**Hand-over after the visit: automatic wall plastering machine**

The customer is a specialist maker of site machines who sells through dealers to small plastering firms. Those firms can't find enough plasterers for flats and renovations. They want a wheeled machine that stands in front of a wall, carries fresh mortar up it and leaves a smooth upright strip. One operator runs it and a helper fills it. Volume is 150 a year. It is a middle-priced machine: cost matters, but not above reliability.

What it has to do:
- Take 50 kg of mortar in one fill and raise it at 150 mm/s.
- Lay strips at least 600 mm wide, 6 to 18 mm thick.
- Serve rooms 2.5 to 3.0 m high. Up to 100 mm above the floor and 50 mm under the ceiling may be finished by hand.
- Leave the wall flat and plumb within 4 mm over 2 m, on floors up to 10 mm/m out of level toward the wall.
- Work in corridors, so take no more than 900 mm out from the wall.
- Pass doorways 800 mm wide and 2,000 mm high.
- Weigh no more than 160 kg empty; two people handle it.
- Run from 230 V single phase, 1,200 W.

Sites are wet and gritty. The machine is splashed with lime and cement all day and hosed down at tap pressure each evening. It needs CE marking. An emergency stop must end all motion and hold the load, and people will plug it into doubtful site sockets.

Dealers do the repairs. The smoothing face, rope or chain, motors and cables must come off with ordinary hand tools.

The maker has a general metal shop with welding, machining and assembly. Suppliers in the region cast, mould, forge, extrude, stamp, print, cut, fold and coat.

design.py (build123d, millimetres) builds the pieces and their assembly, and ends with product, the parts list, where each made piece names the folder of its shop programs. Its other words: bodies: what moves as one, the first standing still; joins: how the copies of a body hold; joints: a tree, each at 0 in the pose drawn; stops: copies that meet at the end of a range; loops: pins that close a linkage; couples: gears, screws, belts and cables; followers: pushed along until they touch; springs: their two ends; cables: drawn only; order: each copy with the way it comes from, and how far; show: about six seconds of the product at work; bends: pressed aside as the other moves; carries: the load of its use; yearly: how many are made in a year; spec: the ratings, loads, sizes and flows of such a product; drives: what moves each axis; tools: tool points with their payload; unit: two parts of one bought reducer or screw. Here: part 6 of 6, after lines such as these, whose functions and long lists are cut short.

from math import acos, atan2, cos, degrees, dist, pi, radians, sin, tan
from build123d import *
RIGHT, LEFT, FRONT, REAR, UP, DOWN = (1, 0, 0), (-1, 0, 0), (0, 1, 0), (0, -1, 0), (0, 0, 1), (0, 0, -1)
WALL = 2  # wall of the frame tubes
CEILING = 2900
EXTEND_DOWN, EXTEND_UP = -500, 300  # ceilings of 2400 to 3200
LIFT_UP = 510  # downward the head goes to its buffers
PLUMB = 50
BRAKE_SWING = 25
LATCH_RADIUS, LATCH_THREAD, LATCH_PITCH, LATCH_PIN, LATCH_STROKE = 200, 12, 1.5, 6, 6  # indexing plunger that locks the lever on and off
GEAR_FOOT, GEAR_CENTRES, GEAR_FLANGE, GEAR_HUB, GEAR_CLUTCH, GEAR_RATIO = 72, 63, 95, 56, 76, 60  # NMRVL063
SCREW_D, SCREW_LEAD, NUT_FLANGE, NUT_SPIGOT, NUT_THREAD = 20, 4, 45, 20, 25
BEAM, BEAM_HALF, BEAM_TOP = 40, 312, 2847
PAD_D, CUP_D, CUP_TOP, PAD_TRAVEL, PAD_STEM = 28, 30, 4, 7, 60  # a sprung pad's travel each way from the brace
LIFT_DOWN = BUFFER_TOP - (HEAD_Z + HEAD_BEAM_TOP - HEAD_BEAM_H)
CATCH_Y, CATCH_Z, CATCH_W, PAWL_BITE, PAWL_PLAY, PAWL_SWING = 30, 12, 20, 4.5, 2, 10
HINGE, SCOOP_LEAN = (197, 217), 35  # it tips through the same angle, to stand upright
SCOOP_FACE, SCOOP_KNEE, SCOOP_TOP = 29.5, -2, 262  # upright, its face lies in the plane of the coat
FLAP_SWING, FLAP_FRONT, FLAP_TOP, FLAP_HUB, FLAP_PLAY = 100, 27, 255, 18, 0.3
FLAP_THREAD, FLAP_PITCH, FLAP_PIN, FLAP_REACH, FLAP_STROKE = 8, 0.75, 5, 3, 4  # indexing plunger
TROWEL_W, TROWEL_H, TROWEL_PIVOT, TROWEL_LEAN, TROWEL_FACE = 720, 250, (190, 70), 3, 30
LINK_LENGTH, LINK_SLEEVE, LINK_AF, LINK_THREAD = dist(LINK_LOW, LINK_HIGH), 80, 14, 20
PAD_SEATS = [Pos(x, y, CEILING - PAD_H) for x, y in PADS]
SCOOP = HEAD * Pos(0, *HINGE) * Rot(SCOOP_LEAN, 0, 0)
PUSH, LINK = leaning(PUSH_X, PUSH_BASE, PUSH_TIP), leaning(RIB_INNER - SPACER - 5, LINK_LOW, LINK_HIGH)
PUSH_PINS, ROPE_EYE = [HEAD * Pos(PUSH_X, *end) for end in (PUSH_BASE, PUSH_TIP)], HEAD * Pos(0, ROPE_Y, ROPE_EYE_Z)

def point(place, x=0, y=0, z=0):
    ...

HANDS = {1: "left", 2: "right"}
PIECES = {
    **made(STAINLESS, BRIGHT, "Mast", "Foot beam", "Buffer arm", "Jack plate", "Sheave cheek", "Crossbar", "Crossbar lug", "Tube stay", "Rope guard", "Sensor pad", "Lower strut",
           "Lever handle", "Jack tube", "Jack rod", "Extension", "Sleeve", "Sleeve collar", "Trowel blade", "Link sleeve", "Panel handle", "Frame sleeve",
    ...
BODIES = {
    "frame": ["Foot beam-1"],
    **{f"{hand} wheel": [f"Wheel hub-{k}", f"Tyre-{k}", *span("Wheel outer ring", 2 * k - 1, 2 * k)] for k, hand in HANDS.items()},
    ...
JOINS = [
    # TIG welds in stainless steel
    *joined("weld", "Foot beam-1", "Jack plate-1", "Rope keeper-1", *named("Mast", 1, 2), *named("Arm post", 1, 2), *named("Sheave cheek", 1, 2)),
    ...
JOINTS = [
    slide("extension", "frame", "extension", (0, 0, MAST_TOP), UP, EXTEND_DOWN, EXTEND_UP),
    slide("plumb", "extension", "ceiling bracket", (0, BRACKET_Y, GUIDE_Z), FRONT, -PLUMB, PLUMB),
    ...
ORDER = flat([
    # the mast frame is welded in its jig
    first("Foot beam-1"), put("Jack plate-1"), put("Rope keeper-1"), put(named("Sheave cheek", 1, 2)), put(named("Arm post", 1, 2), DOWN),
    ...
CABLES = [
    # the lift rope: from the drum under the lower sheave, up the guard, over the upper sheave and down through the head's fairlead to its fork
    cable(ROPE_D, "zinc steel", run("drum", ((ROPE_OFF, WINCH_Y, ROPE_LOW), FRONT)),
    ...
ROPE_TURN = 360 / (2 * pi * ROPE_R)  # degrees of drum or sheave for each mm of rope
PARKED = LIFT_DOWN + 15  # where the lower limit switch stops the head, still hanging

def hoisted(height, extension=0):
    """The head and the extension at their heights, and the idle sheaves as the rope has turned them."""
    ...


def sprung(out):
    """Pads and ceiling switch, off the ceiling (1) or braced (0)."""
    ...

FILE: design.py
def latched(joint, latch, stroke, swing):
    """On both hands: pull the latch, swing the lever or the folding side, let the latch drop in."""
    return [{"move": {f"{hand} {part}": to for hand in HANDS.values()}, "seconds": seconds} for part, to, seconds in ((latch, stroke, 0.1), (joint, swing, 0.2), (latch, 0, 0.1))]


product = {
    "name": "Automatic wall plastering machine",
    "yearly": 150,
    "pieces": PIECES,
    "bodies": BODIES,
    "joins": JOINS,
    "joints": JOINTS,
    "loops": [{"between": ["scoop rod", "scoop"], "at": point(PUSH_PINS[1]), "axis": RIGHT},
              {"between": ["link", "scoop"], "at": point(LINK, z=LINK_LENGTH), "axis": RIGHT}],
    # The rope runs over the extension's sheave, so the drum holds the head's lift less twice the extension's
    "couples": [{"follows": "drum", "drive": "lift", "ratio": ROPE_TURN, "cable": True},
                {"follows": "drum", "drive": "extension", "ratio": -2 * ROPE_TURN, "cable": True},
                {"follows": "winch rotor", "drive": "drum", "ratio": GEAR_RATIO, "between": ["Worm-1", "Worm wheel-1"], "unit": True},
                {"follows": "jack spindle", "drive": "extension", "ratio": -360 / SCREW_LEAD, "between": ["Lead screw-1", "Lead nut-1"], "unit": True}],
    "followers": [*[{"joint": f"{hand} sleeve", "between": [f"Sleeve collar-{k}", f"Cheek-{k}"], "toward": -1} for k, hand in HANDS.items()],
                  *[{"joint": f"{hand} pawl", "between": [f"Pawl-{k}", "Crossbar-1"], "toward": -1} for k, hand in HANDS.items()],
                  {"joint": "lower plunger", "between": ["Switch plunger-1", "Head beam-1"], "toward": -1},
                  {"joint": "upper plunger", "between": ["Switch plunger-2", "Cheek-1"], "toward": -1}],
    "stops": [{"joint": "extension", "at": EXTEND_DOWN, "between": ["Lead nut-1", "Jack foot-1"]},
              {"joint": "extension", "at": EXTEND_UP, "between": ["Lead nut-1", "Screw guide-1"]},
              {"joint": "plumb", "at": -PLUMB, "between": ["Front ceiling beam-1", "Linear block-1"]},
              {"joint": "plumb", "at": PLUMB, "between": ["Rear ceiling beam-1", "Linear block-1"]},
              {"joint": "lift", "at": LIFT_DOWN, "between": ["Head beam-1", "Buffer-1"]},
              {"joint": "lift", "at": LIFT_UP + EXTEND_UP, "between": ["Cheek-1", "Bumper-3"]},
              *[{"joint": f"pad {k}", "at": at, "between": [f"{name}-{k}", f"Pad rung-{(k + 1) // 2}"]} for k in range(1, 5) for at, name in ((-PAD_TRAVEL, "Pad cup"), (PAD_TRAVEL, "Pad nut"))],
              *[{"joint": f"{hand} pawl", "at": at, "between": [f"Pawl-{k}", f"Pawl stop screw-{k}"]} for k, hand in HANDS.items() for at in (0, PAWL_SWING)],
              *[{"joint": f"{hand} brake", "at": at, "between": [f"Brake lever-{k}", f"Stop pin-{k}"]} for k, hand in HANDS.items() for at in (0, BRAKE_SWING)],
              *[{"joint": f"{hand} side", "at": at, "between": [f"Folding side-{k}", f"Side stop screw-{k}"]} for k, hand in HANDS.items() for at in (0, FLAP_SWING)]],
    "springs": [{"copy": f"Pad spring-{k}", "from": ["ceiling bracket", point(seat, z=WALL - BEAM)], "to": [f"pad {k}", point(seat, z=-CUP_TOP)]} for k, seat in enumerate(PAD_SEATS, 1)],
    "bends": [["Trowel seal-1", "Trowel back-1"]],
    "drives": [{"joint": "lift", "by": ["Winch motor-1", "Winch rotor-1"], "rated": 2000, "peak": 2300, "speed": 150, "brake": True, "with": "extension"},
               {"joint": "extension", "by": ["Jack motor-1", "Jack output-1"], "rated": 3700, "peak": 4000, "speed": 20, "brake": True},
               {"joint": "plumb", "by": ["Plumb actuator-1", "Plumb rod-1"], "rated": 1500, "peak": 1500, "speed": 5},
               {"joint": "scoop", "by": ["Scoop actuator-1", "Scoop rod-1"], "rated": 100, "peak": 100, "speed": 4}],
    # The structure is rated for 50 kg. The trough between scoop, folding sides and wall, with the wedge at the trowel, holds 16 litres struck level,
    # and 22 (46 kg) heaped against the wall at 35 degrees: a whole strip at 8 or at 11 mm. A thicker coat is laid in two fills.
    "tools": [{"on": "Scoop-1", "at": point(SCOOP, 0, SCOOP_FACE, 100), "payload_kg": 50}],
    "carries": [{"on": ["Scoop-1"], "newtons": 500}],
    "cables": CABLES,
    "order": ORDER,
    "show": [{"move": hoisted(PARKED - 2 * EXTEND_DOWN), "seconds": 0.5},
             {"move": {**hoisted(PARKED, EXTEND_DOWN), **sprung(1), "plumb": PLUMB}, "seconds": 0.7},
             *latched("brake", "latch", LATCH_STROKE, BRAKE_SWING), *latched("brake", "latch", LATCH_STROKE, 0),
             {"move": {**hoisted(PARKED - 2 * EXTEND_DOWN), **sprung(0), "plumb": 0}, "seconds": 0.7},
             {"move": hoisted(PARKED), "seconds": 0.5},
             *latched("side", "side latch", FLAP_STROKE, FLAP_SWING),
             {"move": hoisted(LIFT_UP - 15), "seconds": 1.7, "steady": True},
             {"move": {"scoop": SCOOP_LEAN}, "seconds": 0.6},
             {"move": hoisted(PARKED), "seconds": 1.4, "steady": True},
             {"move": {"scoop": 0}, "seconds": 0.3}],
    "spec": {"grams": 125000, "size": [TROWEL_W, None, CEILING], "volts": 230, "watts": 1200},
}
